**Hand-over after the visit to the toy importer**

The customer supplies a supermarket chain, which reviews its toy range every year. They want a seated robot for babies from six months: a hand-worked activity toy with light and sound, and no motors. They plan 150,000 a year.

What they need:

- The robot has four faces. One press by the child brings up the next, which must come to rest square in view. At least 40 x 30 mm of it must show, measured across its middle.
- Head, arms and feet all move by hand. At least six different actions must set off sound or light.
- No action may need more than 5 N from the child.
- It sits by itself on the floor, and a baby can pick it up by something soft.
- At rest and facing forward it fits a display tray 130 mm wide, 120 mm deep and 190 mm high.
- It weighs under 300 g, ready to play.
- It runs on household cells that a parent can replace. Only a tool may open their compartment. The parent can choose off, quiet or loud.
- EN 71-1 applies, for children under three: a 90 N pull and a 0.34 N m twist on whatever can be gripped, and drops onto a hard plate. Nothing that comes loose may fit the 31.7 mm small-parts cylinder.
- It will be chewed and wiped with a damp cloth, so the outside colours can't wear off.
- After each range review the chain may ask for the accent colours to be swapped. That must not need new tooling.

The artwork for the faces and the sounds come from the customer.

We are a toy moulder with our own assembly hall. Our toolroom builds moulds with straight slides only, no collapsing or unscrewing cores. Assembly is by hand at benches, so pieces should go in from one side and stay put until the next one covers them.

---

**What the toy has to survive**

The pull test sets the structure. 90 N on a hand, a foot, an ear or the handle must not free anything, and 0.34 N m must not wind off a wire or strip a drive. The child's own effort is far smaller, at most 5 N. So the joints are sized by abuse, and the springs by play.

**Four faces in a small head**

| Choice | Taken | Loses, and why |
|---|---|---|
| Carrying four faces | Drum across the head, 62 mm in diameter and 52 wide | Flat disc: four 40 x 30 faces, packed closest, need sqrt(35² + 35²) = 49.5 mm of radius. At 99 mm across, it leaves 31 of the tray's 130 for head walls and ears, which take 35 here |
| Driving them | Sprung ear with a one-way pawl | Ear fixed to the drum: the face turns back on release |
| Getting the feet in | Front of the body split level with the legs | One front shell: a finished foot can't pass its 15 mm hip bore |
| Cells | Two AAA, 3 V | Two AA, stacked: 29 mm of cells from 7 mm up ends at 36, and the speaker's pocket starts at 31 |

The window narrows toward the drum and shows about 48 x 34 mm. A quarter of the drum has a chord of 44 mm, so no neighbouring face shows.

**One press, one face**

The right ear is a paddle that swings 90° backward. It carries an acetal pawl with two struts, which push a four-toothed nylon cup on the drum's end. The pawl has 8° of lash, so a full stroke turns the drum 82°. A star cam on the other end, with a V-nosed leaf on it, finishes the quarter turn and holds the drum while the pawl slips back. The star's point is passed at 45 + 8 = 53° of ear travel; a shorter press brings the old face back.

There is no slip clutch. If a child holds the drum and 0.34 N m is put on the ear, each strut carries 340/(2 x 12.8) = 13 N along its length. A strut 17 x 1.6 x 1 mm, fixed at one end and pinned at the other, buckles at about 25 N.

The return spring gives 30 N mm with the ear pressed. With an estimated 12 N mm from the cam, that is 1 N at the paddle's tip and 1.7 N at its lowest bumps.

The drum runs on a 2.5 mm steel axle. Four ribs in the helmet's back stand 1.2 mm off the drum. In a fall it lands on them, which spares the axle.

**Joints that are trapped, not fastened**

*Neck.* The torso's front and back shells each form half of a hollow post with a flange 22.2 mm across. The helmet halves close round it through an 18.4 mm opening. Notches 14° apart give clicks. A lug stops the head at 63° each way, so the two wires inside can't be wound up. At 0.34 N m the lug carries 340/11.4 = 30 N.

*Arms.* Each inner arm half has a peg 10 mm across, with a flange and a click wheel, which lies in the torso's seam. The worst pull is along the peg's axis, 30 mm away at the hand: 90 x 30 = 2,700 N mm. On a tube of 10 mm with a 4.3 mm bore that is 28.5 MPa, plus 1.4 MPa of direct pull. ABS yields at about 42 MPa, but the corner where the peg leaves the arm is sharp in the model and can use up that margin. It needs a radius, and the bore's edge a bevel to clear it; then this section has to be tested.

*Feet.* One foot is pushed 4 mm, the other pulled 6 mm. Both use the same slider and spring; the end of the spring at which a post in the base stands decides the direction. The spring's rate is 80,000 x 0.35⁴/(8 x 4.25³ x 5) = 0.39 N/mm. Squeezed from 13.3 to 3.8 mm at the end of the pull, it gives 3.7 N.

*Handle.* A soft loop is moulded over a hard core, whose 26 mm flange is trapped under the helmet's crown. Four 3.2 mm holes let the soft plastic through into a lining. If the bond fails, they carry 90/32 = 2.8 MPa.

**Pieces, materials and moulds**

| Pieces | Material | Process, and what it asks |
|---|---|---|
| Torso, helmet, ears, battery door | ABS | Moulded; main walls of 2.2 to 2.7 mm, 0.6° draft on ribs and bosses, straight slides; the solid heel, about 4 mm thick, cools more slowly and may sink |
| Drum, arm and foot halves | ABS | Moulded, then welded ultrasonically; each seam has a melting ridge |
| Speaker clamp, leg cover, switch cap | ABS | Moulded |
| Handle, soles | TPE on ABS cores | Moulded over; holes lock the two together |
| Chest lens | Clear amber PC | Moulded |
| Pawl, carrier, leg sliders, click fingers, index leaf | Acetal | Moulded; it springs, and slides dry |
| Ratchet cup, star cam | PA6 | Moulded; they run against acetal |
| Button dome | Silicone | Pressed onto a carbon pill |
| Cell contacts | Nickel-plated brass C260 | Stamped and bent |
| Springs; axle | Spring steel; stainless steel 304 | Wound; cut from wire |
| Main board | FR4 | Etched and placed |

At 150,000 a year every plastic piece earns a mould. The drum's two halves are the same piece, and both feet share their halves, sole cores and sliders. Each accent colour sits on pieces of its own: ears, handle with its core, feet, and soles. The colour is in the resin, so a swap needs only other granulate.

**Seven inputs on one board**

Leaf switches read the drum, both arms and both feet. The chest lens presses a dome on the board, and a tilt switch on the board notices when the toy is turned over. A three-way slide switch underneath gives off, low and high. The 28 mm, 8 ohm speaker sits behind slots in the back, on a foam ring.

Wires are 0.9 mm across. All but one end in plugs on the board; that one runs from a cell contact to the volume switch. None enters a limb. Two rise through the neck to the drum's switch; they are clamped in a notch, and a roof keeps them off the drum. The five from the back have a hairpin of slack, so they can be plugged in with the torso open.

**Bought parts**

Switches, speaker, foam ring, carbon pill, cells, plugs and sockets are bought. So are 24 thread-forming screws, all 2.3 mm in three lengths, and the door's M2.5 screw with its brass insert and retaining washer.

**Assembly and service**

1. Weld the arms, and weld each foot round its sole and slider.
2. Lay the feet into the base; add springs, cover and switches.
3. Fit lens, board and arm switches into the chest, set it on the base and drive the hip screw from below.
4. Lay the robot on its face. Plug in the limb switches and lay the arms in.
5. Bring the helmet's front to the neck and plug in its switch.
6. Plug in the finished back and screw it on.
7. Weld the drum and add its drive and the ears. Lay this and the handle into the helmet's front, then screw the helmet's back on.
8. Fit the cells and the door.

A parent opens only the door, whose screw stays in it. There is no ribbon under the cells, so they have to be prised out: the bay leaves only about 0.5 mm above and below them. A ribbon must be added before release.

**Check against the brief**

| Target | Verdict |
|---|---|
| Four faces, 40 x 30 mm showing | Met: 48 x 34 mm across the middle, with rounded corners |
| Face comes to rest square | Missed in a narrow band: within an estimated 3° of a star point the drum can stay between faces. Smaller radii on the star's points and the leaf's nose narrow the band, but wear sooner. Question for the buyer before release: may a face stay crooked now and then, if the next full press puts it right? |
| Six actions with sound or light | Met: seven |
| 5 N at most | To be tested: 3.7 N calculated at the end of the foot's pull, before friction |
| Sits by itself; soft grip | Met: flat seat 33 mm across, with the feet 45 mm ahead and the heel 55 mm behind to catch a lean; TPE loop |
| 130 x 120 x 190 mm | Met: 113 x 112 x 170 mm |
| Under 300 g | Not shown yet: 273 g with cells is an estimate, only 9% under the limit; a complete sample has to be weighed |
| Replaceable cells, tool, three volume settings | Met for the screwed door and for off, low and high; open for the cells until they have a ribbon |
| 90 N pull | To be tested: 30 MPa in the arm's peg, 25 in the heel, and the welds; the load on the ear's two screws must be worked out first |
| 0.34 N m twist | To be tested: the struts have a factor of about 2 |
| Drops | To be tested, on the heel too |
| No small parts | To be tested with the pulls and drops; nothing comes off without a tool |
| Colours stay on | Met for the moulded colours; wear of the printed faces to be tested |
| Accent swap without tooling | Met |
| Pieces in from one side | Met in part: the hip screw and the helmet's front come from below, and the board, the back and the drum are fitted from both sides; for these the hall needs holders that turn or leave the underside free |

One weakness concerns the press itself. On its seat alone the toy tips when the paddle's tip is pushed with about 2.68 x 17/136 = 0.3 N, less than a full stroke needs. It tips most easily under a push on the lowest bumps as the drum starts to turn. The spring, which rises from 11 to 30 N mm over the stroke, then gives 13 and the cam 12: 25/25 = 1 N, on an arm of 117 mm. That asks for 1 x 117/2.68 = 44 mm, so the back has a heel at the floor, 32 mm wide, that reaches 55 mm behind the middle instead of the seat's 17. Its draft lifts its end 0.6 mm, so the toy leans back 1° before the heel bears. A pull of 90 N across that end gives 90 x 27 = 2,430 N mm where the heel leaves the back, 4.3 mm thick, or 25 MPa. The corner there is still sharp in the model, which raises the stress; it needs a radius of about 1 mm before the pulls and drops. The heel comes at the price of the robot's shape, and a trial must still show that the toy neither slides away nor turns its head instead. If it does, the seat needs a pad that grips, or the neck a stiffer click; until then the child or a parent has to hold it for that action. With the head turned far aside they have to in any case: at 63° the same push asks for 44 x sin 63° = 39 mm beside the middle, and the line from heel to foot passes at about 24. This is open too: the buyer has to say whether the toy may need holding then. If not, the heel must be wider or the neck's range smaller.

design.py (build123d, millimetres) builds the pieces and their assembly, and ends with product, the parts list, where each made piece names the folder of its shop programs. Its other words: bodies: what moves as one, the first standing still; joins: how the copies of a body hold; joints: a tree, each at 0 in the pose drawn; holds_by: the pair that keeps a setting, or hand, or load; flexible: thin and springy; stops: copies that meet at the end of a range; followers: pushed along until they touch; springs: their two ends; cables: drawn only; order: each copy with the way it comes from, and how far; show: about six seconds of the product at work; pushed: stays until it is moved on; bends: pressed aside as the other moves; yearly: how many are made in a year; spec: the ratings, loads, sizes and flows of such a product; turn: leaves its place by turning. Part 1 of 3:

FILE: design.py
"""Seated sensory baby robot: a moulded, hand-worked toy with a face drum, light and sound."""
from functools import cache
from itertools import accumulate, pairwise
from math import acos, asin, atan2, cos, degrees, dist, radians, sin, sqrt, tan

from build123d import *


WALL = 2.2  # shells
TORSO_WALL = 2.5
HEAD_WALL = 2.7  # round helmet and drum, which take the falls
RIB = 1.4
DRAFT = 0.6  # ribs, bosses and bores, degrees
CONE = 2  # slope of ring faces that lie along a mould's pull, degrees
PLAY = 0.2  # radial, in journals and guides
TONGUE = (1.15, 2.1, 1.5)  # lip joint: from, to (under the skin), height
REBATE = (1.05, 2.9, 1.7)
WELD_RIDGE = (0.6, 0.35)  # energy director of an ultrasonic weld, which melts into the other half: width, height

# Thread-forming screws 2.3
SCREW_D = 2.3
PILOT_D = 1.8
CLEAR_D = 2.5
BOSS_D = 4.6
WELL_D = 4.8
TUBE_D = 7.4

NECK_TURN = 7
HANDLE_TURN = 21
RIGHT_ARM_LIFT = 36

# Torso
HIP_Z = 17.5
HIP_R = 34.2
SEAT_R = 16.7  # the flat that it sits on
HEEL = (4, 55, 32, 4.8, 8, 1.2)  # keeps a press on the ear from tipping it: from, to, width, thickness, radius of its corners and edges
SHOULDER_TOP = (15.8, 64.3)  # radius, height
PEAR = [(SEAT_R, 0), (23.3, 1.4), (29, 5.1), (32.9, 11), (HIP_R, 18), (33.5, 25), (31.3, 33.5), (28.2, 41), (24.6, 48.5), (22, 55), (20.8, 59.6), (19.4, 62.8), SHOULDER_TOP]
PEAR_ENDS = ((1, 0.05), (-1, 0.08))
LEG_SPLAY = 35
HIP_END = (37.4, 8.9)  # along the leg, radius
HIP_ROOT = (25, 18.2, 12.8, 19.3)  # along the leg, half width, half height, height of its middle
HIP_BLEND = 3.8
LENS_CENTRE = (0, -26.3, 48.2)
LENS_TILT = 21
COLLAR_R = 14.9
COLLAR_FLARE = (11, 24)  # at the sides, at top and bottom
COLLAR_BLEND = 2
SHOULDER = (30.4, 55.8)  # x, z where the axis meets the arm's seam
SHOULDER_TILT = 27
SHOULDER_FACE = 6.2  # from the arm's seam to the torso
SHOULDER_BOSS_R = 6.8
SHOULDER_BLEND = 3
SHOULDER_SEAT = 11.4  # inner end of the journal
SHOULDER_PLAY = 0.12  # radial; the journal is greased
BIB = [(0, 29.7), (6.3, 30.7), (12.6, 33.3), (19, 37.4), (23, 40.5), (26.1, 43.2), (28, 44.9)]  # x, z
BIB_LINE = (0.7, 0.35)  # width, depth
DIMPLE = (17.2, 41, 1.6, 2.2)  # x, z, half width, half height
TORSO_LIPS = [(1.5, HIP_Z - 3), (HIP_Z + 4, 38)]  # on the upright seam: from, to
TORSO_SCREWS = [(13, 59.3), (25.5, 34)]  # x, z
BASE_SCREW = (12, 11.4)  # x, z, under the lower cell
HIP_SCREW = (-26.5, 31)  # upright between the hips, through base and leg cover into the chest: y, top of its lug

# Neck
NECK_R = 9
NECK_BORE_R = 6.5
NECK_FLANGE = (11.1, 67.6, 70.7)  # radius, from, to
NECK_LUG = (7, 13.5)  # half width, reach
NECK_STOP_R = NECK_FLANGE[0] + 0.4  # where the helmet's stop ribs begin
NECK_RANGE = 63
NECK_CLICK = 14  # degrees from notch to notch
NECK_NOTCH = (10.3, 6.5)  # a V: radius of its bottom, half its width in degrees
NECK_PRELOAD = 0.65
GRIP = (2, 4.5, 2)  # the notch that holds the two wires in the helmet: from, to (before the seam), width
GRIP_GAP = 0.7  # what the helmet's back leaves of that notch
HEAD_GRIP = (20.4, -29.3)  # x, z
GUARD = (-7, 6, 0.6, 0.95)  # roof between those wires and the drum: from x, to y, gap to the drum, thickness

# Chest button
LENS_R = 12.9
LENS_CROWN = 3.2
LENS_WALL = 1.8
LENS_RINGS = (5.8, 8.8)
LENS_SEAT = 3.4  # from the rim to the flange
LENS_FLANGE = (14.1, 1.3)  # radius, thickness
LENS_POST_D = 5.6
LENS_LEG_X = 12.4
LENS_TRAVEL = 1.4
DOME_H = 4.6
DOME_GAP = 1.1  # under its pill
DOME_PRELOAD = 0.25
DOME_FOOT = (4.4, 5.5, 1)  # inner radius, outer radius, height
DOME_WEB = [(2.55, 2.4), (DOME_FOOT[0], 0.75), (4.87, DOME_FOOT[2]), (2.8, 2.85)]  # 0.5 thick, it gives at 1.3 N: down its inside, up its outside
DOME_VENT = (1.2, 0.3)  # width, depth
DOME_PEG_X = 6.6
DOME_PEG_D = 1.6
PILL = (4, 0.5)  # conductive rubber: diameter, thickness

# Main board
BOARD_Y = -9.6  # its back
BOARD_Z = 40
BOARD_T = 1.6
BOARD_OUTLINE = [(18.8, -13), (18.8, 6), (15.5, 13)]  # right half
BOARD_SLOT = (2.2, 4.2, 1.8)  # for the lens's legs: width, height, height of its middle
DOME_V = 4.3

# Sockets on the board's back and their plugs, JST ZH
ZH_PITCH = 1.5
ZH_SOCKET = (-1.3, 2.2, 4.5)  # from, to (across its row of pins), height
ZH_WALL = 0.6
ZH_MATED = 6
SUPPLY_WAYS = ["minus", "low", "high", "speaker", "speaker return"]
SUPPLY_SOCKET = (0, -10.3, 0)  # middle of its row of pins, turn
SWITCH_SOCKETS = {"left arm": (10.4, -4.7, 90), "right arm": (-10.4, -4.7, -90), "left foot": (9.5, -10.3, 0), "right foot": (-9.5, -10.3, 0), "drum": (0, 11.3, 180)}

# Click fingers and leaf switches
FINGER = (15, 5.4, 1.3)  # screw to pip, width at its root, thickness
FINGER_PIP = (1.3, 1, 1.4)  # height, radius of its tip and of its root
FINGER_TAIL = 2.7  # the root lies between two cheeks, so far before and behind the screw
CHEEK = (1, 0.9, 0.05)  # thickness, height, play
PRELOAD = 0.5
SWITCH = (13, 7, 6, 3.6)  # screw to pip; length, width and height of the base
SWITCH_PIP = 4.4
SWITCH_TAIL = (5.4, 1.6)  # where the wires are soldered: behind the screw, to each side
SWITCH_BLADES = (1.1, 2.2)  # heights of the fixed and the moving blade

# Battery bay for two IEC R03 (AAA) cells, 10.5 x 44.5
CELL = (10.3, 44.3)
CELL_Y = 10.5
CELL_Z = (12.6, 23.4)
BAY = (24.8, 7, 29)  # half length, from, to
BAY_FLOOR = 5.2
BAY_WALL = 1.6
CONTACT = (7, 8.3, 0.4)  # width, height, thickness
CONTACT_TAIL = (3.4, 5.3)  # width, length
CONTACT_EYE = (1.1, 3.7)  # diameter, place on the tail
CONTACT_BEND = (1.4, 0.4, 60)  # behind the bay's floor: place on the tail, radius, angle
CELL_RAMP = (2.4, 0.6, 4, 0.8)  # leads a cell's nub over the edge of its contact, in and out: width, height, length, place of its crest
CONTACT_TILT = 5  # degrees, at which a contact passes that ramp
CELL_SPRING = (5.5, 0.5, 2 * (BAY[0] - CONTACT[2]) - CELL[1])  # outside, wire, fitted length
DOOR_GAP = 0.25
DOOR_SCREW_D = 2.5
DOOR_SCREW_Z = 35.5
DOOR_TAB_R = 4.4
DOOR_SEAT_Y = 24.5
DOOR_HOOK = (9.8, 3.6, 23.2)  # x, width, y of its face
DOOR_RIB_X = 13
DOOR_CORNER_Y = 16.4  # its lower corners end here, and swing clear of contacts and cells
INSERT = (3.5, 4, 22.3)  # heat-set, M2.5: its maker's hole (the knurl stands over that and melts in), length, y of its shoulder
RETAINER = (4.8, 0.5)  # keeps the screw in the door: diameter, thickness

# Speaker and volume switch
SPEAKER_AT = (16, 45)  # y, z
SPEAKER_D = 28
SPEAKER_H = 5
SPEAKER_RIM = 2
SPEAKER_RIM_H = 0.6
SPEAKER_TRAY = 2.6
SPEAKER_FLOOR = 22
SPEAKER_CUP = 13.5
SPEAKER_VENT = 2.2
SPEAKER_SEAL = (1.5, 1)  # foam: free, fitted
CLAMP_SCREW = (16.5, 12.2, 41.5)  # the boss's face
CLAMP_T = 1.5
SPEAKER_RIB = (4.5, 60.1)  # locates it from above: y, z
GRILLE = [(42.6, 11.4), (46, 11.6), (49.4, 10.8), (52.8, 8.6)]  # height, half length
SLIDE = (10.6, 4.4, 4.5)  # body of the three-way switch
SLIDE_LEVER = (2, 1.5, 4)
SLIDE_STEP = 2
SLIDE_PINS = (-3, -1, 1, 3)
SLIDE_Z = 10.1  # the face that its pins stand on
CAP = (18, 7, 2.4, 3.6)  # plate length, knob length, plate from, to
CAP_WIDTH = 6.6  # of its plate, which bears all round the slot

# Head, about the ear axis
EAR_Z = 104
HELMET = (41.6, 48, 41)  # radius, radius of its outline, half width
CHIN_Z = -39.5  # on the axis; the chin, floor and ceiling are shallow cones
FLOOR_Z = -37
CEILING_Z = 36.2
WINDOW = [(-42, 37.1, 28.2, -29.5), (-16, 18.6, 7.5, -10.5)]  # y, half width, top, bottom
WINDOW_FULLNESS = 3.4
WINDOW_EDGE = 1.5
HELMET_SCREW = (26.5, 28)  # x, z
HELMET_RIBS = (-15, -5, 5, 15)
HELMET_RIB_GAP = 1.2  # to the drum, which lands on these ribs in a fall
HELMET_LIPS = [(21, 32), (43, 55)]  # degrees from the crown
NECK_FINGER = (-34.6, 15)  # height of its pip, slant
DRUM = (31, 42, 26)  # radius, radius of its outline, half width
DRUM_GAP = 0.7
DRUM_SQUARE = 6  # spigots
SPIGOT = 8
CAM_FLANGE_D = 11
STAR = (2.7, 4.1, 5.2, 0.3)  # index cam: radius in a notch, half way and at a point; rounding of the points
STAR_END = 33
STAR_SEAT = 3  # radius at which the leaf's nose lies in a notch
STAR_X = 30.7  # where leaf and switch ride
DRUM_HUB_END = 36.4
AXLE = (2.5, -31.6, 44.5)  # diameter, from, to
AXLE_BORE = 2.65
INDEX_LEAF = (21, 2.4, 1.2)  # screw to nose, width there, thickness
INDEX_NOSE = (2.2, 0.6, 25)  # height, radius of its tip, slope of its flanks
INDEX_PRELOAD = 1.05  # of which the journals' play takes 0.25
DRUM_SWITCH_LIFT = 0.85  # by a point of the star; it closes at 0.4

# Ear lever, along the ear axis from the head's middle
LEVER_LEAN = 20
LEVER_RANGE = 90  # one face a stroke
HUB_R = 19
HUB = (41.5, 55.6, 59.4)  # rim, shoulder, crown
HUB_BAND = (3, 0.25)  # round its rim: width, height
PADDLE_T = 4.4
PADDLE_ROOT = [(22, -56, 2, 1.6), (19.6, -55.2, 2.7, 2.1), (17.7, -54.2, 4.9, 3.2)]  # its blend into the hub: radius, outer x, half thickness, corner
PADDLE = [(-41.7, 16), (-41.6, 26), (-41.4, 36), (-42.6, 41.6), (-47, 43.8), (-53, 43.2), (-57.2, 39.6), (-58.8, 33), (-58.1, 25.5), (-55.2, 18.5), (-54, 16)]  # x, radius
BUMPS = [(-53.4, 38.4), (-47.4, 39), (-55.2, 31.8), (-50.4, 32.3), (-45.6, 32.8), (-53, 25.4), (-47, 25.9)]
BUMP = (2.2, 1.4)  # radius, height
STEM_R = 8.5
CARRIER = (38.7, 37.1, 33, 31.5)  # flange from, to; top from, to
CARRIER_R = (7.2, 8.4, 11)  # inside, spring seat, flange
CARRIER_LUG = (16.2, 180 - LEVER_RANGE)  # radius, angle
DOG = (8.8, 4)  # the carrier's two dogs in the lever's stem: width, length
CARRIER_SCREW_R = 4.6
SPRING_PIN = (13.5, 12, 2.4, 5)  # radius, angle, diameter, length; it keeps the leg wherever the coil lies on its seat
LEVER_SPRING = (10, 0.7, 0.8)  # coil radius, wire, pitch; it gives 11 N mm at rest and 30 pressed
LEVER_SPRING_LEGS = (19.5, 12)  # fixed, moving
LEVER_SPRING_TURN = 3 * 360 + 90 + round(SPRING_PIN[1] - degrees(acos((LEVER_SPRING[0] + (LEVER_SPRING[1] + SPRING_PIN[2]) / 2) / SPRING_PIN[0])))
LEVER_SPRING_X = -CARRIER[1] + 0.7 + LEVER_SPRING[2] * LEVER_SPRING_TURN / 360  # the fixed leg
PAWL_T = 1.6
PAWL_BAR = (15.4, 5.4, 60)  # radius, width, angle
PAWL_STRUT = (14.3, 17, 1)  # straight, so that it bears 0.34 N m twice over: radius of its root, length, thickness
PARKING_PIN = (13.6, 2, 3.2)  # holds the spring wound until the helmet takes its leg: radius, diameter, length
RATCHET_R = (15.9, 16.8, 18.3)  # tooth tip, root, outside
RATCHET_X = (26.65, 27.8, 31.7)  # back, floor, rim
PAWL_LASH = 8  # degrees
PAWL_TIP_R = RATCHET_R[1] - 0.1
PAWL_ROOT_ANGLE = degrees(asin(PAWL_BAR[1] / 2 / PAWL_STRUT[0]))
PAWL_TIP_ANGLE = PAWL_ROOT_ANGLE + degrees(acos((PAWL_STRUT[0] ** 2 + PAWL_TIP_R**2 - PAWL_STRUT[1] ** 2) / (2 * PAWL_STRUT[0] * PAWL_TIP_R)))

# Ear knob: radius, x
KNOB = [(18, 41.3), (17.95, 41.9), (17.1, 43.2), (16.7, 46.6, 1), (14.5, 47.8), (13.6, 50.2, 1.2)]
KNOB_TIP = 53.8
KNOB_NECK_R = 14.8
KNOB_FLANGE = (16.4, 37.2, 38.6)
KNOB_KEY = 2

# Handle
DOME_R = 12.4
DOME_Z = (38, 49.8)
CORE_R = 10.4
CORE_FLANGE = (13, 33.8, 35.5)
CORE_WALL = 1.9
CORE_HOLES = (5, 3.2, 4)  # the soft plastic runs through them into a lining: radius, diameter, count
LINING = (41.5, 1.3)  # from, thickness
HANDLE_SEAT = (13.1, 37.8)  # radius, floor
LOOP_Z = 52.6
LOOP_PATH = (16.6, 8.4, 7.4)  # half width, half height and end radius of the middle ridge
LOOP_RIDGES = (2.7, 2.1, 3, 3.6)  # spacing, half width, half thickness at the sides and in the middle

# Arm, down from the shoulder: radius, length
ARM_WALL = 2
ARM_RIB = 1.1
ARM_BULGE = [(0, -8.8), (5.2, -6.8), (7.5, -1.5), (7.9, 3.6), (7.2, 6), (5.3, 6.9)]
ARM_CUFF = [(5.3, 6.9), (6.3, 12), (8, 17.5), (8.7, 22.2), (7.8, 24.7), (5, 25.6)]
ARM_HAND = [(5, 25.6), (5.5, 30), (5, 34.4), (3, 37), (0, 37.8)]
THUMB = (4.5, 2.4, 34.4)  # in front of the axis, radius, tip
ARM_POSTS = (18.5, 31)
ARM_SOCKETS = (6, 3.4)  # their depths
POST_D = {1: 3.8, -1: 2.6}  # with a socket, with a peg
PEG_D = 10
PEG_BORE = (4.4, 5.4)  # from the seam, from its end
PEG_FLANGE = (6.9, SHOULDER_SEAT + PLAY, 13.8)  # radius, from, to
WHEEL = (5.9, 4.9, 10, 18.2)  # the click wheel on the peg's end: radius of its points and notches, count, end
WHEEL_TRACK = 16.2  # where finger and switch ride
ARM_RANGE = {1: (-116, 117), -1: (-117, 116)}  # from hanging, until the arm meets the helmet

# Foot: across the leg, along it from the torso's axis, height
SOLE_D = 58.5
SOLE = [(0, 4.2), (6.5, 5.2), (11, 9), (13.6, 16), (14.6, 27.5), (13.5, 37), (10.7, 40.4), (6, 41.6), (0, 42)]
FOOT_RIM = [(58, 1.3), (57.4, 2.6), (56.2, 3.5), (54.4, 3.9), (52.6, 3.6), (51.2, 2.8)]  # along, beyond the sole
FOOT_HEEL = [(52.4, 3.1, 0), (49.5, 3.1, 0.17), (46.5, 3.1, 0.45), (44, 3.1, 0.74), (42.4, 3.1, 0.92), (41.4, 3.1, 1.02)]  # along, beyond the sole, share of the ankle's circle
FOOT_ROOM = [(44.2, 0.7, 1), (45.8, 0.7, 0.77), (48.1, 0.7, 0.47), (50.9, 0.7, 0.18), (53, 1.5, 0.03), (53.2, 0.1, 0), (54.35, 0.1, 0), (54.55, 1.6, 0), (56.3, 1.6, 0), (56.6, 0.1, 0), (59, 0.1, 0)]  # with the groove for the sole's core
FOOT_WELD = [(45.6, 2, 0.72), (47.9, 2, 0.42), (50.7, 2, 0.14), (53, 2.6, 0), (56, 2.6, 0)]  # the middle of its wall
SOLE_CORE = (54.6, 56.2, 1.4)  # the stiff plate that a sole is moulded on: from, to, beyond the sole
SOLE_RIVETS = [(4.5, 9.5), (9.5, 18.5), (10.5, 27.5), (7.5, 37)]  # across (both sides), height
SOLE_RIVET_D = (2.6, 4.4)  # under the tread, at the back
FOOT_POSTS = (14, 33)
ANKLE_R = 7.3
ANKLE_END = 29.5
SOLE_RINGS = [(5.2, 32.2, 6.1), (-7.5, 32.6, 3.5), (-4.5, 22.7, 4.9), (7.4, 18.8, 4.3), (-6, 12.9, 3.2), (1.9, 10.3, 3)]  # across, height, radius
SOLE_WAVES = [(35.4, -8.6, 8.2), (30.2, -10.4, 10), (24.6, -11.4, 10.8), (18.2, -10.4, 9.8), (11.4, -8.2, 7.2)]  # height, from, to
WAVE = (0.9, 11, 3.2, 250)  # height, length, place of a crest, bow
SOLE_BEAD = 1.2

# Leg slides
LEG_TRAVEL = {1: 6, -1: -4}  # the left foot is pulled, the right one pushed
SLIDER = (5.2, 7)  # half width, thickness
SLIDER_NECK = (3.7, 1, 41.5)  # inside the ankle: half width, half width of its slot, end
SLIDER_HEAD = (4.8, ANKLE_END + 1.95, 34.5)  # behind the ankle's end wall: half width, from, to
SLIDER_TAIL = (11.2, 14.2, 6.8)  # from, to, half width
SLIDER_WINDOW = (2.5, 26.2)  # half width, end
SLIDER_RAMP = (8.7, 11.5, 1.9, 1.9)  # from, crest, half width, height
LEG_POST = 2
LEG_SPRING = (4.6, 0.35, 9.8)  # outside, wire, fitted length
COVER_Z = (21.2, 22.8, 23.6)  # underside, the switches' seats, top
LEG_SWITCH_AT = {1: (13, 17.5), -1: (11, 14.4)}  # beside and along the leg

LEG = {s: Plane((0, 0, 0), x_dir=(cos(radians(LEG_SPLAY)), s * sin(radians(LEG_SPLAY)), 0), z_dir=(0, 0, 1)) for s in (1, -1)}  # 1 is the robot's left; the leg points along -y
HIP = {s: Plane((0, 0, HIP_Z), x_dir=LEG[s].x_dir, z_dir=-LEG[s].y_dir) for s in (1, -1)}
ARM = {s: Plane((s * SHOULDER[0], 0, SHOULDER[1]), x_dir=(0, s, 0), z_dir=(s * cos(radians(SHOULDER_TILT)), 0, sin(radians(SHOULDER_TILT)))) for s in (1, -1)}  # z outward; the arm hangs along -y
EAR = {s: Plane((0, 0, 0), x_dir=(0, 0, -1), z_dir=(s, 0, 0)) for s in (1, -1)}  # z outward, x down
LENS = Plane(LENS_CENTRE, x_dir=(1, 0, 0), z_dir=(0, -cos(radians(LENS_TILT)), sin(radians(LENS_TILT))))
BOARD = Plane((0, BOARD_Y, BOARD_Z), x_dir=(1, 0, 0), z_dir=(0, -1, 0))
SPEAKER = Plane((0, *SPEAKER_AT), x_dir=(-1, 0, 0), z_dir=(0, 1, 0))
TRACK_X, _, TRACK_Z = ARM[1].from_local_coords((0, 0, -WHEEL_TRACK))
BOARD_SCREW = (TRACK_X, TRACK_Z - SWITCH[0])
COVER_SCREWS = [tuple(LEG[s].from_local_coords((s * t, -d, 0)))[:2] for s, (t, d) in LEG_SWITCH_AT.items()]
SLOPE = tan(radians(CONE))
HANG = {s: (min(0, LEG_TRAVEL[s]), max(0, LEG_TRAVEL[s])) for s in (1, -1)}
GUIDE = {s: (SLIDER_TAIL[1] + HANG[s][1] + 0.1, ANKLE_END + HANG[s][0] - 0.15) for s in (1, -1)}  # the guide walls' ends are the leg's stops
LEG_SPRING_FROM = {1: SLIDER_TAIL[1], -1: SLIDER_WINDOW[1] - LEG_SPRING[2]}


def polar(r, angle):
    return r * cos(radians(angle)), r * sin(radians(angle))


def facing(x, y, z, way, toward=0):
    """A plane whose z runs along way x Y, and whose x points so many degrees up from +X."""
    return Plane((x, y, z), x_dir=(polar(1, toward)[0], 0, polar(1, toward)[1]), z_dir=(0, way, 0))


def down(plane, x, y, z):
    """A plane at that point of a level plane, with z pointing to the floor."""
    return Plane(plane.from_local_coords((x, y, z)), x_dir=plane.x_dir, z_dir=(0, 0, -1))


def nested(point, notch, half_angle, ball):
    """The radius that a ball's tip reaches in a V notch, whose bottom and edges lie at those radii."""
    x, y = polar(point, half_angle)
    return notch + ball * (1 / cos(atan2(x - notch, y)) - 1)


# Seats of the leaves: z points the way the pip does, x along the leaf
FINGER_HIGH = FINGER[2] + FINGER_PIP[0]
ARM_FINGER = {s: facing(s * TRACK_X, nested(*WHEEL[:2], 180 / WHEEL[2], FINGER_PIP[1]) - PRELOAD + FINGER_HIGH, TRACK_Z - FINGER[0], -1, 90) for s in (1, -1)}
ARM_SWITCH = {s: facing(s * BOARD_SCREW[0], BOARD_Y, BOARD_SCREW[1], 1, 90) for s in (1, -1)}
NECK_SEAT = facing(polar(FINGER[0], NECK_FINGER[1])[0], nested(NECK_FLANGE[0], *NECK_NOTCH, FINGER_PIP[1]) - NECK_PRELOAD + FINGER_HIGH, NECK_FINGER[0] + polar(FINGER[0], NECK_FINGER[1])[1], -1, 180 + NECK_FINGER[1])
INDEX_SEAT = facing(STAR_X, STAR_SEAT - INDEX_PRELOAD + INDEX_NOSE[0] + INDEX_LEAF[2], INDEX_LEAF[0], -1, -90)
DRUM_SWITCH = facing(STAR_X, DRUM_SWITCH_LIFT - STAR[2] - SWITCH_PIP, -SWITCH[0], 1, 90)
RAMP_END = {s: LEG[s].from_local_coords((0, -SLIDER_RAMP[1] - LEG_TRAVEL[s], 0)) for s in (1, -1)}
LEG_SWITCH = {s: Plane((*at, COVER_Z[1] + SWITCH[3]), x_dir=RAMP_END[s] - Vector(*at), z_dir=(0, 0, -1)) for s, at in zip((1, -1), COVER_SCREWS)}


def outline(points):
    """A face through points (u, v), or (u, v, corner radius)."""
    with BuildSketch() as face:
        Polygon(*[p[:2] for p in points], align=None)
        for u, v, *radius in points:
            if radius:
                fillet(face.vertices().sort_by_distance((u, v, 0))[0], radius[0])
    return face.sketch


def smooth(points, ends, like=None):
    """A fair curve through the points, with those directions at its ends; curves like the same one loft evenly."""
    own, run = ([0, *accumulate(dist(a, b) for a, b in pairwise(row))] for row in (points, like or points))
    return Edge.make_spline([Vector(p) for p in points], [Vector(e).normalized() * own[-1] / run[-1] for e in ends], parameters=run, scale=False)


def sector(r0, r1, a0, a1, centre=(0, 0)):
    with BuildSketch() as face:
        with BuildLine():
            inner, outer = (CenterArc(centre, r, a0, a1 - a0) for r in (r0, r1))
            Line(inner @ 0, outer @ 0)
            Line(inner @ 1, outer @ 1)
        make_face()
    return face.sketch


def turned(profile, plane=Plane.XY, arc=360):
    """A profile (radius, height) revolved about the plane's z."""
    with BuildPart() as body:
        with BuildSketch(Plane(plane.origin, x_dir=plane.x_dir, z_dir=-plane.y_dir)):
            add(outline(profile) if isinstance(profile, list) else profile)
        revolve(axis=Axis(plane.origin, plane.z_dir), revolution_arc=arc)
    return body.part


def halved(profile, plane, side):
    """Half a turn of it, on that side of y = 0."""
    return turned(profile, Plane(plane.origin, x_dir=Vector(0, side, 0).cross(plane.z_dir), z_dir=plane.z_dir), 180)


def bored(profile, plane, side):
    """A whole turn of it, for cutting the half shell on that side of y = 0."""
    return turned(profile, Plane(plane.origin, x_dir=(0, -side, 0), z_dir=plane.z_dir))


def prism(face, plane, length):
    with BuildPart() as body:
        with BuildSketch(plane):
            add(face)
        extrude(amount=length)
    return body.part


def peg(plane, d, length, draft=DRAFT):
    """Round, d across on the plane, and narrowing along its z; a negative draft widens it."""
    return turned([(0, 0), (d / 2, 0), (d / 2 - length * tan(radians(draft)), length), (0, length)], plane)


def block(plane, w, h, length, draft=DRAFT, r=0, shift=0):
    """The same, w by h with corners r, and shifted along the plane's x."""
    more = max(0, -length * tan(radians(draft)))
    with BuildPart() as body:
        with BuildSketch(behind(plane.offset(length)) if more else plane), Locations((shift, 0)):
            if r >= h / 2:
                SlotOverall(w + 2 * more, h + 2 * more)
            elif r:
                RectangleRounded(w + 2 * more, h + 2 * more, r + more)
            else:
                Rectangle(w + 2 * more, h + 2 * more)
        extrude(amount=length, taper=abs(draft))
    return body.part


def rib(x0, x1, z0, z1, y, way, length=36, r=0):
    """A rib that ends at y, and widens along way x Y toward the wall."""
    return block(facing((x0 + x1) / 2, y, (z0 + z1) / 2, way), abs(x1 - x0), z1 - z0, length, -DRAFT, r)


def boss(plane, d=BOSS_D, tie=0, length=30):
    """A screw boss that ends on the plane; with tie it is drawn out so far along x, into a wall."""
    return block(plane, d + tie, d, length, -DRAFT, d / 2, tie / 2) if tie else peg(plane, d, length, -DRAFT)


def pilot(plane, depth):
    """The cored hole of a thread-forming screw, with its lead-in."""
    r = PILOT_D / 2
    return turned([(0, -0.1), (r + 0.4, -0.1), (r, 0.4), (r - depth * tan(radians(DRAFT)), depth), (0, depth)], plane)


def well(plane, seat=WALL, length=30):
    """A screw's clearance hole and the well for its head."""
    return turned([(0, -0.1), (CLEAR_D / 2, -0.1), (CLEAR_D / 2, seat), (WELL_D / 2, seat), (WELL_D / 2 + length * tan(radians(DRAFT)), length), (0, length)], plane)


def switch_seat(seat, high=1.2):
    """A boss for a leaf switch, with a fence along its side that keeps it from turning."""
    into, side = Plane(seat.origin, x_dir=-seat.x_dir, z_dir=-seat.z_dir), SWITCH[2] / 2 + CHEEK[2]
    return [boss(into, tie=side - BOSS_D / 2 + 0.75), block(into.offset(-high), 1.2, SWITCH[1], 31, -DRAFT, shift=side + 0.6 + high * tan(radians(DRAFT)))]


def leaf_seat(seat):
    """A boss for a click finger or the index leaf, whose root lies between its two cheeks."""
    thick, high, play = CHEEK
    into, side = spun(behind(seat), 90), FINGER[1] / 2 + play + thick / 2
    cheeks = [block(into.offset(-high), thick, 2 * FINGER_TAIL, 31, -DRAFT, shift=s * side) for s in (1, -1)]
    return [boss(into), block(into, 2 * side, BOSS_D - 1.4, 30, -DRAFT), *cheeks]


def energy_director(path, plane, high=WELD_RIDGE[1]):
    """The ridge that starts an ultrasonic weld, along points of the plane and rising along its z."""
    points, half = [plane.from_local_coords((*p, 0)) for p in path], WELD_RIDGE[0] / 2
    ways = [(b - a).normalized() for a, b in pairwise(points)]
    with BuildPart() as ridge:
        for p, before, after in zip(points, ways[:1] + ways, ways + ways[-1:]):
            with BuildSketch(Plane(p, x_dir=plane.z_dir.cross(before + after), z_dir=before + after)):
                Polygon((-half, -0.1), (half, -0.1), (half, high - WELD_RIDGE[1]), (0, high), (-half, high - WELD_RIDGE[1]), align=None)
        loft(ruled=True)
    return ridge.part


def spun(plane, angle):
    """The plane turned about its own z."""
    c, s = polar(1, angle)
    return Plane(plane.origin, x_dir=plane.x_dir * c + plane.y_dir * s, z_dir=plane.z_dir)


def behind(plane):
    return Plane(plane.origin, x_dir=plane.x_dir, z_dir=-plane.z_dir)


def slab(x=(-99, 99), y=(-99, 99), z=(-99, 99)):
    return Solid.make_box(x[1] - x[0], y[1] - y[0], z[1] - z[0], Plane((x[0], y[0], z[0])))


def seam_edges(part, tool):
    """The edges along which the tool's flank meets the rest of the part."""
    curved = [f for f in tool.faces() if f.geom_type != GeomType.PLANE]
    flanks = [f for f in curved if f.area > max(c.area for c in curved) / 2]
    gap = lambda shapes, edge: min(s.distance_to(edge @ 0.5) for s in shapes)
    return [e for e in part.edges() if gap(flanks, e) < 0.01 and gap(tool.edges(), e) > 0.05]


# ---------------------------------------------------------------- torso


@cache
def pear_points(inset):
    """The torso's outline, so far under its skin: (radius, height) from seat to shoulder."""
    line = smooth(PEAR, PEAR_ENDS)
    marks = [line.param_at_point(p) for p in PEAR[1:-1]]
    steps = [t for a, b in zip([0, *marks], [*marks, 1]) for t in (a, (a + b) / 2)] + [1]
    places = [line @ t + (line % t).rotate(Axis.Z, 90) * inset for t in steps]
    return [(p.X, p.Y) for p in places]


def pear_y(x, z, inset=TORSO_WALL):
    """How far from the seam the torso's wall lies at x, z."""
    points = pear_points(inset)
    (r0, z0), (r1, z1) = next((a, b) for a, b in zip(points, points[1:]) if a[1] <= z <= b[1])
    return sqrt((r0 + (r1 - r0) * (z - z0) / (z1 - z0)) ** 2 - x**2)


@cache
def pear_profile(inset):
    points = pear_points(inset)
    (r0, z0), (r1, z1) = points[0], points[-1]
    top, floor = z1 + (r1 - 2) * SLOPE, z0 - (r0 - 2) * SLOPE
    with BuildSketch() as profile:
        with BuildLine():
            add(smooth(points if inset else PEAR, PEAR_ENDS))
            Polyline(points[-1], (2, top), (0, top), *([(0, floor), (2, floor)] if inset else [(0, 0)]), points[0])
        make_face()
    return profile.sketch


def pear(inset, side):
    return bored(pear_profile(inset), Plane.XY, side)


def pear_lip(size, z0, z1, side, more=0):
    """A strip of the lip joint on the torso's upright seam; with more it runs on at both ends, as a rebate does."""
    keep = [k for k, (_, z) in enumerate(pear_points(0)) if z0 <= z <= z1]
    if more:
        keep = [keep[0] - 1, *keep, keep[-1] + 1]
    with BuildSketch() as strip:
        with BuildLine():
            outer, inner = (Spline(*[(side * pear_points(i)[k][0], pear_points(i)[k][1]) for k in keep]) for i in size[:2])
            Line(outer @ 0, inner @ 0)
            Line(outer @ 1, inner @ 1)
        make_face()
    return prism(strip.sketch, Plane.XZ.offset(-0.5), size[2] + 0.5)


def hip_lip(size, more=0):
    """The lip joint on the level seam, between and beside the hips."""
    return [prism(sector(HIP_R - size[1], HIP_R - size[0], a0 - more, a1 + more), Plane.XY.offset(HIP_Z - 0.5), size[2] + 0.5) for a0, a1 in ((-172, -152), (-99, -81), (-28, -8))]


@cache
def hip(side, inset=0):
    end, r = HIP_END
    root, w, h, z = HIP_ROOT
    with BuildPart() as socket:
        with BuildSketch(HIP[side].offset(root)), Locations((0, z - HIP_Z)):
            Ellipse(h - inset, w - 1.2 * inset, rotation=-90)
        with BuildSketch(HIP[side].offset(end - inset)):
            Ellipse(r - 0.45 * inset, r - 0.45 * inset + 0.01, rotation=-90)
        loft()
    return socket.part


def flared(r, top, depth, flare):
    """Round on the lens's axis at top, and widening inward by the flares at its sides and at top and bottom."""
    wide, high = (r + depth * tan(radians(a)) for a in flare)
    with BuildPart() as cone:
        for z, a, b in ((top, r, r + 0.01), (top - depth, wide, high)):
            with BuildSketch(LENS.offset(z)):
                Ellipse(b, a, rotation=90)
        loft()
    return cone.part


@cache
def lens_collar():
    cone = flared(COLLAR_R, 0, 13, COLLAR_FLARE)
    return cone.fillet(0.9, cone.edges().sort_by(Axis(LENS.origin, LENS.z_dir))[-1:])


def lens_recess(grow=0):
    return flared(LENS_FLANGE[0] + PLAY + grow, grow - LENS_SEAT, 10, (5, LENS_TILT + 3))


def neck_bore(side, grow=0):
    r, top = NECK_BORE_R + grow, NECK_FLANGE[2]
    return bored([(0, 60), (r, 60), (r, top - 2.4), (r + 2.4, top + 0.6), (0, top + 0.6)], Plane.XY, side)


def shoulder_bore(arm, side, grow=0):
    r, seat, wide = PEG_D / 2 + SHOULDER_PLAY + grow, grow - SHOULDER_SEAT, PEG_FLANGE[0] + 0.3 + grow
    return bored([(0, 0), (r, 0), (r, seat + 0.08), (wide, seat), (wide, seat - 4), (0, seat - 4)], ARM[arm], side)


@cache
def shoulder_boss(arm, side):
    face, r = -SHOULDER_FACE, SHOULDER_BOSS_R
    return halved([(0, face), (2, face), (r, face - r * SLOPE, 0.8), (r + 5, face - 7), (0, face - 7)], ARM[arm], side)


def ankle_bore(side, grow=0):
    return peg(HIP[side].offset(ANKLE_END), 2 * (ANKLE_R + PLAY + grow), 10, 0).rotate(Axis(HIP[side].origin, HIP[side].z_dir), 90)


@cache
def heel():
    """It begins inside the torso, and its draft lifts its end a little off the floor."""
    y0, y1, width, thick, corner, edge = HEEL
    half, low, less = width / 2, 0.1, (y1 - y0 + 1) * tan(radians(DRAFT))
    with BuildPart() as plate:
        add(prism(outline([(-half, y0 - 1), (half, y0 - 1), (half - less, y1, corner), (less - half, y1, corner)]), Plane.XY, thick + 1))
        add(prism(outline([(y0, low), (y1 + 1, low + less), (y1 + 1, low + thick - less), (y0, low + thick)]), Plane.YZ.offset(-half - 1), width + 2), mode=Mode.INTERSECT)
        fillet([e for e in plate.edges() if abs((e % 0.5).Z) < 0.5 and (e @ 0.5).Y > y0 + 1], edge)
    return plate.part


@cache
def torso_shell(side):
    """The torso's wall in front of (-1) or behind (1) its upright seam."""
    flange, z0, z1 = NECK_FLANGE
    with BuildPart() as pads:  # lengthen the shoulders' journals
        add([block(Plane(ARM[s].offset(1.7 - SHOULDER_SEAT).origin, x_dir=ARM[s].y_dir, z_dir=(0, side, 0)), 2 * PEG_FLANGE[0] + 3, 3.8, 16, -DRAFT) for s in (1, -1)])
        add(pear(WALL / 2, side), mode=Mode.INTERSECT)
    with BuildPart() as shell:
        add(halved(pear_profile(0), Plane.XY, side))
        if side < 0:
            for s in (1, -1):
                add(hip(s))
                fillet(seam_edges(shell.part, hip(s)), HIP_BLEND)
            add(lens_collar())
            fillet(seam_edges(shell.part, lens_collar()), COLLAR_BLEND)
        else:
            add(heel())
        for s in (1, -1):
            add(shoulder_boss(s, side))
            fillet(seam_edges(shell.part, shoulder_boss(s, side)), SHOULDER_BLEND)
        add(halved([(0, 63), (NECK_R, 63), (NECK_R, z0), (flange, z0 + 0.08), (flange, z1 - 0.1), (5, z1 + 0.1), (0, z1 + 0.1)], Plane.XY, side))
        add(pear(TORSO_WALL, side), mode=Mode.SUBTRACT)
        add(pads.part)
        if side < 0:
            add([hip(s, WALL) for s in (1, -1)], mode=Mode.SUBTRACT)
            add([ankle_bore(s) for s in (1, -1)], mode=Mode.SUBTRACT)
        add([shoulder_bore(1, side), shoulder_bore(-1, side), neck_bore(side)], mode=Mode.SUBTRACT)
    return shell.part


def torso_screw(x, z, way):
    """The seam's plane at a shell screw; its x points to the nearest wall."""
    return facing(x, 0, z, way, 90 if z > SHOULDER[1] else 0 if x > 0 else 180)


@cache
def make_chest():
    screws = [(s * x, z) for x, z in TORSO_SCREWS for s in (1, -1)]
    board = [facing(s * BOARD_SCREW[0], BOARD_Y - BOARD_T, BOARD_SCREW[1], 1, 90 + s * 90) for s in (1, -1)]
    with BuildPart() as bosses:
        add([boss(torso_screw(x, z, -1), tie=4) for x, z in screws])
        for p in board:
            add(switch_seat(p, BOARD_T + 1.5))
        add(rib(-BOSS_D / 2, BOSS_D / 2, COVER_Z[2] + 0.08, HIP_SCREW[1], HIP_SCREW[0] + BOSS_D / 2 + 0.3, -1, 12))
        add(pear(WALL / 2, -1), mode=Mode.INTERSECT)
    with BuildPart() as marks:
        with BuildSketch(Plane.XZ):
            with BuildLine():
                lower, upper = (Spline(*[(-x, z + up) for x, z in BIB[:0:-1]], *[(x, z + up) for x, z in BIB]) for up in (-BIB_LINE[0] / 2, BIB_LINE[0] / 2))
                Line(lower @ 0, upper @ 0)
                Line(lower @ 1, upper @ 1)
            make_face()
            with Locations((DIMPLE[0], DIMPLE[1]), (-DIMPLE[0], DIMPLE[1])):
                Ellipse(*DIMPLE[2:])
        extrude(amount=40)
        add(pear(BIB_LINE[1], -1), mode=Mode.SUBTRACT)
    with BuildPart() as lug:
        add(rib(-NECK_LUG[0], NECK_LUG[0], NECK_FLANGE[1] + 0.2, NECK_FLANGE[2] - 0.4, -NECK_LUG[1], 1, 6))
        add([neck_bore(-1, 0.5), bored([(12.4, NECK_FLANGE[1]), (16, NECK_FLANGE[1]), (16, NECK_FLANGE[1] + 1.3)], Plane.XY, -1)], mode=Mode.SUBTRACT)  # clears the helmet's chin
    with BuildPart() as chest:
        add(torso_shell(-1))
        add(slab(z=(-9, HIP_Z)), mode=Mode.SUBTRACT)
        add(marks.part, mode=Mode.SUBTRACT)
        add(lens_recess(), mode=Mode.SUBTRACT)
        add(peg(LENS.offset(-LENS_SEAT - 1), 2 * (LENS_R + PLAY), 6, -DRAFT), mode=Mode.SUBTRACT)
        add([bosses.part, lug.part])
        add([pilot(torso_screw(x, z, -1), pear_y(abs(x) + 1, z + 1) - 0.3) for x, z in screws], mode=Mode.SUBTRACT)
        add([pilot(behind(p), pear_y(BOARD_SCREW[0], BOARD_SCREW[1] + 1) + p.origin.Y - 0.3) for p in board], mode=Mode.SUBTRACT)
        add(pilot(Plane((0, HIP_SCREW[0], COVER_Z[2])), HIP_SCREW[1] - COVER_Z[2] + 0.5), mode=Mode.SUBTRACT)
        add([pear_lip(REBATE, *TORSO_LIPS[1], s, 1) for s in (1, -1)] + hip_lip(REBATE, 1), mode=Mode.SUBTRACT)
    return chest.part


def bay_room(grow=0):
    """The cells' room and the niche of the door's tab, as the mould's plug forms them."""
    x, z0, z1 = BAY
    r = DOOR_TAB_R + grow
    niche = block(facing(0, DOOR_SEAT_Y - grow, DOOR_SCREW_Z, 1, -90), 2 * r + 10, 2 * r, 14, -DRAFT, r, 5)
    return [rib(-x - grow, x + grow, z0 - grow, z1 + grow, BAY_FLOOR - grow, 1, 32), niche]


def hook_slots(grow=0):
    x, w, y = DOOR_HOOK
    return [block(facing(s * x, y + 0.1 + grow, BAY[1] - 0.95, -1), w + 0.5 + 2 * grow, 2.1 + 2 * grow, y, -DRAFT) for s in (1, -1)]


def slide_slot(grow=0):
    x, y = CAP[1] / 2 + SLIDE_STEP + 0.25 + grow, SLIDE[1] / 2 + 0.1 + grow
    return slab(x=(-x, x), y=(-y, y), z=(-1, 3))


def contact_places():
    """Each contact: the side of the bay, the height of its tail."""
    return [(-1, CELL_Z[0]), (-1, CELL_Z[1]), (1, sum(CELL_Z) / 2)]


def plus_ends():
    """Where each cell's nub lies: the side of the bay, the height."""
    return list(zip((1, -1), CELL_Z))


def cell_ramp(side, z):
    width, high, length, crest = CELL_RAMP
    x, y = BAY[0], BAY_FLOOR + CONTACT[1] + 0.15
    return prism(outline([(side * u, v) for u, v in ((x + 0.5, y), (x - CONTACT[2] + 0.05, y), (x - high, y + crest), (x + 0.2, y + length), (x + 0.5, y + length))]), Plane.XY.offset(z - width / 2), width)


def ramp_window(side, z, grow=0):
    """The way of the core's blade that forms a ramp's underside."""
    width, high, _, crest = CELL_RAMP
    return slab(x=sorted((side * (BAY[0] - high - grow), side * (BAY[0] + 5 * grow))), y=(0, BAY_FLOOR + (CONTACT[1] + 0.15 + crest if grow else 0.1)), z=(z - width / 2 - 0.1 - grow, z + width / 2 + 0.1 + grow))

@cache
def make_back():
    screws = [(s * x, z) for x, z in TORSO_SCREWS for s in (1, -1)]
    base_screws = [facing(s * BASE_SCREW[0], 0, BASE_SCREW[1], 1) for s in (1, -1)]
    clamp_screws = [facing(s * CLAMP_SCREW[0], *CLAMP_SCREW[1:], 1) for s in (1, -1)]
    fingers = [behind(ARM_FINGER[s]) for s in (1, -1)]
    rim, deep = SPEAKER_D / 2, BAY_FLOOR - BAY_WALL
    tray = SPEAKER_AT[0] + SPEAKER_SEAL[1]
    insert = facing(0, INSERT[2] - INSERT[1], DOOR_SCREW_Z, 1)
    with BuildPart() as inside:
        add(bay_room(BAY_WALL))
        add([boss(torso_screw(x, z, 1), TUBE_D, tie=3) for x, z in screws] + [boss(p, TUBE_D, length=deep + 0.5) for p in base_screws])
        add(turned([(rim - 1.4, 0), (rim + 0.3, 0), (rim + 0.5, 18), (rim - 1.6, 18)], SPEAKER.offset(SPEAKER_SEAL[1])))
        add([boss(p) for p in clamp_screws] + leaf_seat(ARM_FINGER[1]) + leaf_seat(ARM_FINGER[-1]))
        add([rib(p.origin.X - 1.6, p.origin.X + 1.6, BAY[2] + 1, p.origin.Z - 1, p.origin.Y, 1) for p in fingers])
        add([rib(s * (rim - 0.9), s * CLAMP_SCREW[0], CLAMP_SCREW[2] - 1.6, CLAMP_SCREW[2] + 1.6, tray + 0.3, 1) for s in (1, -1)])
        add(rib(-5.6, 5.6, BAY[2] + 0.8, BAY[2] + 2.7, tray + 0.3, 1))
        add(rib(-2.6, 2.6, SPEAKER_RIB[1] - RIB / 2, SPEAKER_RIB[1] + RIB / 2, SPEAKER_RIB[0], 1))
        add(boss(insert, 2 * INSERT[0] + 0.6, length=DOOR_SEAT_Y - insert.origin.Y - 0.5))
        # pocket of the volume switch: two cheeks, a shelf with a notch for its lever, and a ledge behind its pins
        length, width, height = SLIDE
        for s in (1, -1):
            add(rib(s * (length / 2 + 0.1), s * (length / 2 + 0.1 + RIB), SLIDE_Z - height - 1, SLIDE_Z + 1, 0, 1, deep + 0.5))
            add(rib(s * 3.3, s * (length / 2 + 0.2 + RIB), CAP[3] + PLAY, SLIDE_Z - height - 0.1, -0.05, 1, 27))
        add(rib(-length / 2 - 0.5, length / 2 + 0.5, SLIDE_Z + 0.1, SLIDE_Z + 1.3, 0.8, 1, deep))
        add(rib(-length / 2 - 0.3, length / 2 + 0.3, SLIDE_Z - height + 0.3, SLIDE_Z + 0.5, width / 2 + 0.05, 1, 2))
        add(pear(WALL / 2, 1), mode=Mode.INTERSECT)
    with BuildPart() as back:
        add(torso_shell(1))
        add(peg(SPEAKER, SPEAKER_D + 2 * PLAY, SPEAKER_SEAL[1]), mode=Mode.SUBTRACT)
        add(inside.part)
        add([pear_lip(TONGUE, z0, z1, s) for z0, z1 in TORSO_LIPS for s in (1, -1)])
        add(bay_room(), mode=Mode.SUBTRACT)
        add(rib(-BAY[0] + 6, BAY[0] - 6, sum(CELL_Z) / 2 - 0.6, sum(CELL_Z) / 2 + 0.6, BAY_FLOOR + 2.4, -1, 3))
        add([cell_ramp(s, z) for s, z in plus_ends()])
        add(hook_slots() + [slide_slot()] + [ramp_window(s, z) for s, z in plus_ends()], mode=Mode.SUBTRACT)
        add([well(torso_screw(x, z, 1)) for x, z in screws] + [well(p, length=BAY_FLOOR + 0.1) for p in base_screws], mode=Mode.SUBTRACT)
        add([pilot(p, pear_y(abs(p.origin.X), p.origin.Z) - p.origin.Y + 0.3) for p in clamp_screws + fingers], mode=Mode.SUBTRACT)
        add([block(facing(s * (x + 0.7) / 2, tray + 0.2, z, 1), x - 0.7, 1.8, 14, -DRAFT, 0.9) for z, x in GRILLE for s in (1, -1)], mode=Mode.SUBTRACT)
        add([peg(insert, INSERT[0], INSERT[1], 0), peg(insert, 2.9, 7, 0)], mode=Mode.SUBTRACT)
        add(peg(facing(0, DOOR_SEAT_Y - RETAINER[1] - PLAY, DOOR_SCREW_Z, 1), RETAINER[0] + 0.6, 1, 0), mode=Mode.SUBTRACT)
        for s, z in contact_places():
            add(block(facing(s * (BAY[0] - (CONTACT[2] + PLAY) / 2), BAY_FLOOR + 0.1, z, -1), CONTACT[2] + PLAY, CONTACT_TAIL[0] + PLAY, BAY_WALL + 0.3, 0), mode=Mode.SUBTRACT)
        with BuildSketch(Plane.XY.offset(NECK_FLANGE[1] - 0.1)):
            bottom, edge = Vector(NECK_NOTCH[0], 0), Vector(polar(NECK_FLANGE[0], NECK_NOTCH[1]))
            mouth = bottom + (edge - bottom) * 1.03
            with PolarLocations(0, 10, 90 - NECK_RANGE, 10 * NECK_CLICK):
                Polygon(bottom, (mouth.X, -mouth.Y), (mouth.X + 1, -mouth.Y), (mouth.X + 1, mouth.Y), mouth, align=None)
        extrude(amount=4, mode=Mode.SUBTRACT)
    return back.part


@cache
def make_base():
    half, thick = SLIDER
    floor, top = HIP_Z - thick / 2 - 0.1, COVER_Z[0]
    screws = [facing(s * BASE_SCREW[0], 0, BASE_SCREW[1], -1) for s in (1, -1)]
    cover = [down(Plane.XY, x, y, top) for x, y in COVER_SCREWS]
    hip_screw = down(Plane.XY, 0, HIP_SCREW[0], top)
    with BuildPart() as inside:
        for s in (1, -1):
            d0, d1 = GUIDE[s]
            post = LEG_SPRING_FROM[s] + (LEG_SPRING[2] + LEG_POST / 2 if s > 0 else -LEG_POST / 2)
            cross = d0 + 0.9 if s > 0 else d1 - 0.9
            first, last = (SLIDER_TAIL[0] + 1, post) if s > 0 else (post, cross)
            walls = [block(down(LEG[s], t * (half + PLAY + RIB / 2), -(d0 + d1) / 2, top), RIB, d1 - d0, top, -DRAFT) for t in (1, -1)]
            sills = [block(down(LEG[s], 0, -d, floor), 2 * half + RIB, RIB, top, -DRAFT) for d in (post, cross)]
            add(walls + sills)
            add(block(down(LEG[s], 0, -(first + last) / 2, floor), RIB, last - first, top, -DRAFT))
            add(block(down(LEG[s], 0, -post, HIP_Z + thick / 2), 2 * SLIDER_WINDOW[0] - 0.8, LEG_POST - 0.1, top, -DRAFT))
        add([boss(p, length=top) for p in cover] + [boss(hip_screw, TUBE_D, length=top)])
        add(block(down(Plane.XY, 0, HIP_SCREW[0] - TUBE_D / 2 - 1, HIP_Z - 0.1), 3, 4, top, -DRAFT))
        for p in screws:
            x = p.origin.X
            add([boss(p, length=5), block(down(Plane.XY, x, -5.1, floor - 0.3), 6.6, RIB, top, -DRAFT), rib(x - 0.6, x + 0.6, 0, BASE_SCREW[1], -0.3, -1, 4.7)])
        back = CAP_WIDTH / 2 + PLAY  # a wall beside the switch's cap, with a ledge that holds the switch
        add(block(down(Plane.XY, 0, -back - RIB / 2 - 0.1, SLIDE_Z), 9, RIB, top, -DRAFT))
        add(rib(-4, 4, SLIDE_Z - 3, SLIDE_Z - 1, -SLIDE[1] / 2 - 0.1, -1, 2))
        add(pear(WALL / 2, -1), mode=Mode.INTERSECT)
    with BuildPart() as base:
        add(torso_shell(-1))
        add(slab(z=(HIP_Z, 99)), mode=Mode.SUBTRACT)
        add([inside.part, *hip_lip(TONGUE)])
        add([pear_lip(REBATE, *TORSO_LIPS[0], s, 1) for s in (1, -1)] + [slide_slot()], mode=Mode.SUBTRACT)
        add([pilot(p, 8) for p in screws] + [pilot(p, top - 5.5) for p in cover] + [well(hip_screw)], mode=Mode.SUBTRACT)
    return base.part


@cache
def make_leg_cover():
    z0, _, z1 = COVER_Z
    half, start = SLIDER[0] + PLAY + RIB, SLIDER_TAIL[1] + 0.3
    corner = lambda s, t, d, r=1: (*tuple(LEG[s].from_local_coords((s * t, -d, 0)))[:2], r)

    def wing(s):
        (t, d), end = LEG_SWITCH_AT[s], GUIDE[s][1] - 0.1
        return [corner(s, -half, start), corner(s, 4.6, start, 0.5), corner(s, 4.6, d - 5.6), corner(s, t + 2.5, d - 5.6, 2), corner(s, t + 5.8, d - 2.8, 2), corner(s, t + 5.8, d + 4.4, 2), corner(s, half, end), corner(s, -half, end)]

    with BuildPart() as cover:
        add(prism(outline([*wing(1), (2.4, HIP_SCREW[0] - 3.1, 1), (-2.4, HIP_SCREW[0] - 3.1, 1), *wing(-1)[::-1]]), Plane.XY.offset(z0), z1 - z0))
        add([block(down(LEG[s], 0, 3.9 - GUIDE[s][1], z1 + 1.3), 12.6, 7, 1.6, -DRAFT) for s in (1, -1)])
        add([block(behind(p.offset(SWITCH[3])), SWITCH[1] + PLAY, SWITCH[2] + PLAY, 1, -DRAFT) for p in LEG_SWITCH.values()], mode=Mode.SUBTRACT)
        add(block(down(LEG[1], 0, 5 - SLIDER_TAIL[1] - LEG_TRAVEL[1], z1 + 1), 2 * SLIDER_RAMP[2] + 0.7, 11.4, 4, 0), mode=Mode.SUBTRACT)
        with Locations(*[(x, y, z0) for x, y in [*COVER_SCREWS, (0, HIP_SCREW[0])]]):
            Cylinder(CLEAR_D / 2, 6, mode=Mode.SUBTRACT)
    return cover.part


@cache
def make_battery_door():
    x, z0, z1 = BAY
    hook_x, hook_w, hook_y = DOOR_HOOK
    r, rim = DOOR_TAB_R - DOOR_GAP, pear_y(0, z1, 0)
    seat = facing(0, DOOR_SEAT_Y, DOOR_SCREW_Z, 1)
    with BuildPart() as inside:
        add([rib(s * DOOR_RIB_X - RIB / 2, s * DOOR_RIB_X + RIB / 2, z0 + 2.5, z1 - 4, CELL_Y + CELL[0] / 2 + PLAY, 1) for s in (1, -1)])
        add([rib(s * hook_x - hook_w / 2, s * hook_x + hook_w / 2, z0 + 0.15, z0 + 1.7, hook_y - 1.6, 1) for s in (1, -1)])
        add(peg(seat, 2 * r - 1.1, 10, -DRAFT))
        add(pear(WALL / 2, 1), mode=Mode.INTERSECT)
    with BuildPart() as bevel:  # lets the upper edge swing past the bay's wall
        add(turned([(rim - 0.5, z1 + 1), (rim - 0.5, z1 - 0.5), (rim - 3, z1 - 2.9), (rim - 3, z1 + 1)]))
        add(slab(x=(-r - 4, r + 4)), mode=Mode.SUBTRACT)
    with BuildPart() as door:
        add([rib(-x + DOOR_GAP, x - DOOR_GAP, z0 + DOOR_GAP, z1 - DOOR_GAP, BAY_FLOOR, 1, 32) & slab(y=(DOOR_CORNER_Y, 99)), block(facing(0, DOOR_SEAT_Y, DOOR_SCREW_Z, 1, -90), 2 * r + 10, 2 * r, 14, -DRAFT, r, 5)])
        add(pear(0, 1), mode=Mode.INTERSECT)
        add(pear(TORSO_WALL, 1), mode=Mode.SUBTRACT)
        add(bevel.part, mode=Mode.SUBTRACT)
        add(inside.part)
        add([slab(x=(s * hook_x - hook_w / 2 + 0.1, s * hook_x + hook_w / 2 - 0.1), y=(hook_y - 1.6, hook_y), z=(z0 - 1.4, z0 + 1)) for s in (1, -1)])
        add(turned([(0, -0.1), (1.35, -0.1), (1.35, BAY_WALL), (2.65, BAY_WALL), (2.75, 10), (0, 10)], seat), mode=Mode.SUBTRACT)
    return door.part


def contact_outline(bridge):
    """A contact in the flat: it stands on v = 0, and its tail goes through the bay's floor."""
    w, h = CONTACT[0] / 2 + bridge * (CELL_Z[1] - CELL_Z[0]) / 2, CONTACT[1]
    t, tail = CONTACT_TAIL[0] / 2, CONTACT_TAIL[1]
    return [(w, 0, 0.3), (w, h, 2.5), (-w, h, 2.5), (-w, 0, 0.3), (-t, 0), (-t, -tail, 1), (t, -tail, 1), (t, 0)]


def contact_blank(bridge):
    with BuildPart() as plate:
        with BuildSketch():
            add(outline(contact_outline(bridge)))
            with Locations((0, -CONTACT_EYE[1])):
                Circle(CONTACT_EYE[0] / 2, mode=Mode.SUBTRACT)
        extrude(amount=CONTACT[2])
    return plate.part


def contact_fold():
    """The length of the tail's bend, and where the bend takes what lies beyond it."""
    start, radius, angle = CONTACT_BEND
    length, centre = radians(angle) * (radius + CONTACT[2] / 2), Vector(0, -start, CONTACT[2] + radius)
    return length, Pos(centre) * Rot(-angle, 0, 0) * Pos(-centre) * Pos(0, length, 0)


def contact(bridge):
    """As fitted: the tail is bent over behind the bay's floor."""
    start, radius, angle = CONTACT_BEND
    length, fold = contact_fold()
    blank = contact_blank(bridge)
    with BuildPart() as plate:
        add([blank & slab(y=(-start, 99)), (blank & slab(y=(-99, -start - length))).moved(fold)])
        with BuildSketch(Plane.XZ.offset(start)), Locations((0, CONTACT[2] / 2)):
            Rectangle(CONTACT_TAIL[0], CONTACT[2])
        revolve(axis=Axis((0, -start, CONTACT[2] + radius), (-1, 0, 0)), revolution_arc=angle)
    return plate.part


def make_cell_contact():
    return contact(False)


def make_bridge_contact():
    return contact(True)


def coil(outside, wire, length):
    with BuildPart() as spring:
        with BuildSketch():
            Circle(outside / 2)
            Circle(outside / 2 - wire, mode=Mode.SUBTRACT)
        extrude(amount=length)
    return spring.part


def make_cell_spring():
    return coil(*CELL_SPRING)


def make_leg_spring():
    return coil(*LEG_SPRING)


@cache
def make_speaker_clamp():
    rim, seat, ears = SPEAKER_D / 2, CLAMP_SCREW[1] - SPEAKER_AT[0], CLAMP_SCREW[2] - SPEAKER_AT[1]
    with BuildPart() as clamp:
        add(turned([(rim - 1.6, -SPEAKER_RIM_H - 0.5), (rim - 0.2, -SPEAKER_RIM_H - 0.5), (rim - 0.1, seat - CLAMP_T), (rim - 1.7, seat - CLAMP_T)]))
        with BuildSketch(Plane.XY.offset(seat)):
            with Locations((0, ears)):
                SlotCenterToCenter(2 * CLAMP_SCREW[0], 5)
            Circle(rim - 1, mode=Mode.SUBTRACT)
            with Locations((CLAMP_SCREW[0], ears), (-CLAMP_SCREW[0], ears)):
                Circle(CLEAR_D / 2, mode=Mode.SUBTRACT)
        extrude(amount=-CLAMP_T)
    return clamp.part


@cache
def make_switch_cap():
    plate, knob, z0, z1 = CAP
    width = SLIDE[1] - 0.2
    with BuildPart() as cap:
        add(block(Plane.XY.offset(z0), plate, CAP_WIDTH, z1 - z0, 0, 1))
        add(block(down(Plane.XY, 0, 0, z0), knob, width, z0 - 0.2, 0))
        with Locations(*[(x, 0, 0.2) for x in (-2.2, 2.2)]):
            Cylinder(0.6, 6, rotation=(90, 0, 0), mode=Mode.SUBTRACT)
        add(block(down(Plane.XY, 0, 0, z1), SLIDE_LEVER[0] + PLAY, SLIDE_LEVER[1] + PLAY, z1 - (SLIDE_Z - SLIDE[2] - SLIDE_LEVER[2]) + 0.3, 0), mode=Mode.SUBTRACT)
    return cap.part


def leaf_outline(reach, tip, beyond):
    """A leaf with its screw's hole: parallel at its root, then tapering to the width tip."""
    edge = [(-FINGER_TAIL, FINGER[1] / 2, 0.8), (FINGER_TAIL, FINGER[1] / 2, 4), (reach + beyond, tip / 2, 0.4)]
    with BuildSketch() as face:
        add(outline([(u, s * v, r) for s in (1, -1) for u, v, r in edge[::s]]))
        Circle(CLEAR_D / 2, mode=Mode.SUBTRACT)
    return face.sketch


@cache
def make_click_finger():
    reach, _, thick = FINGER
    high, ball, root = FINGER_PIP
    with BuildSketch() as pip:
        with BuildLine():
            tip = CenterArc((0, high - ball), ball, 90, -55)
            Polyline(tip @ 1, (root, 0), (root, -0.2), (0, -0.2), tip @ 0)
        make_face()
    with BuildPart() as finger:
        with BuildSketch():
            add(leaf_outline(reach, 2 * root + 0.1, root + 0.2))
        extrude(amount=thick)
        add(turned(pip.sketch, Plane((reach, 0, thick))))
    return finger.part
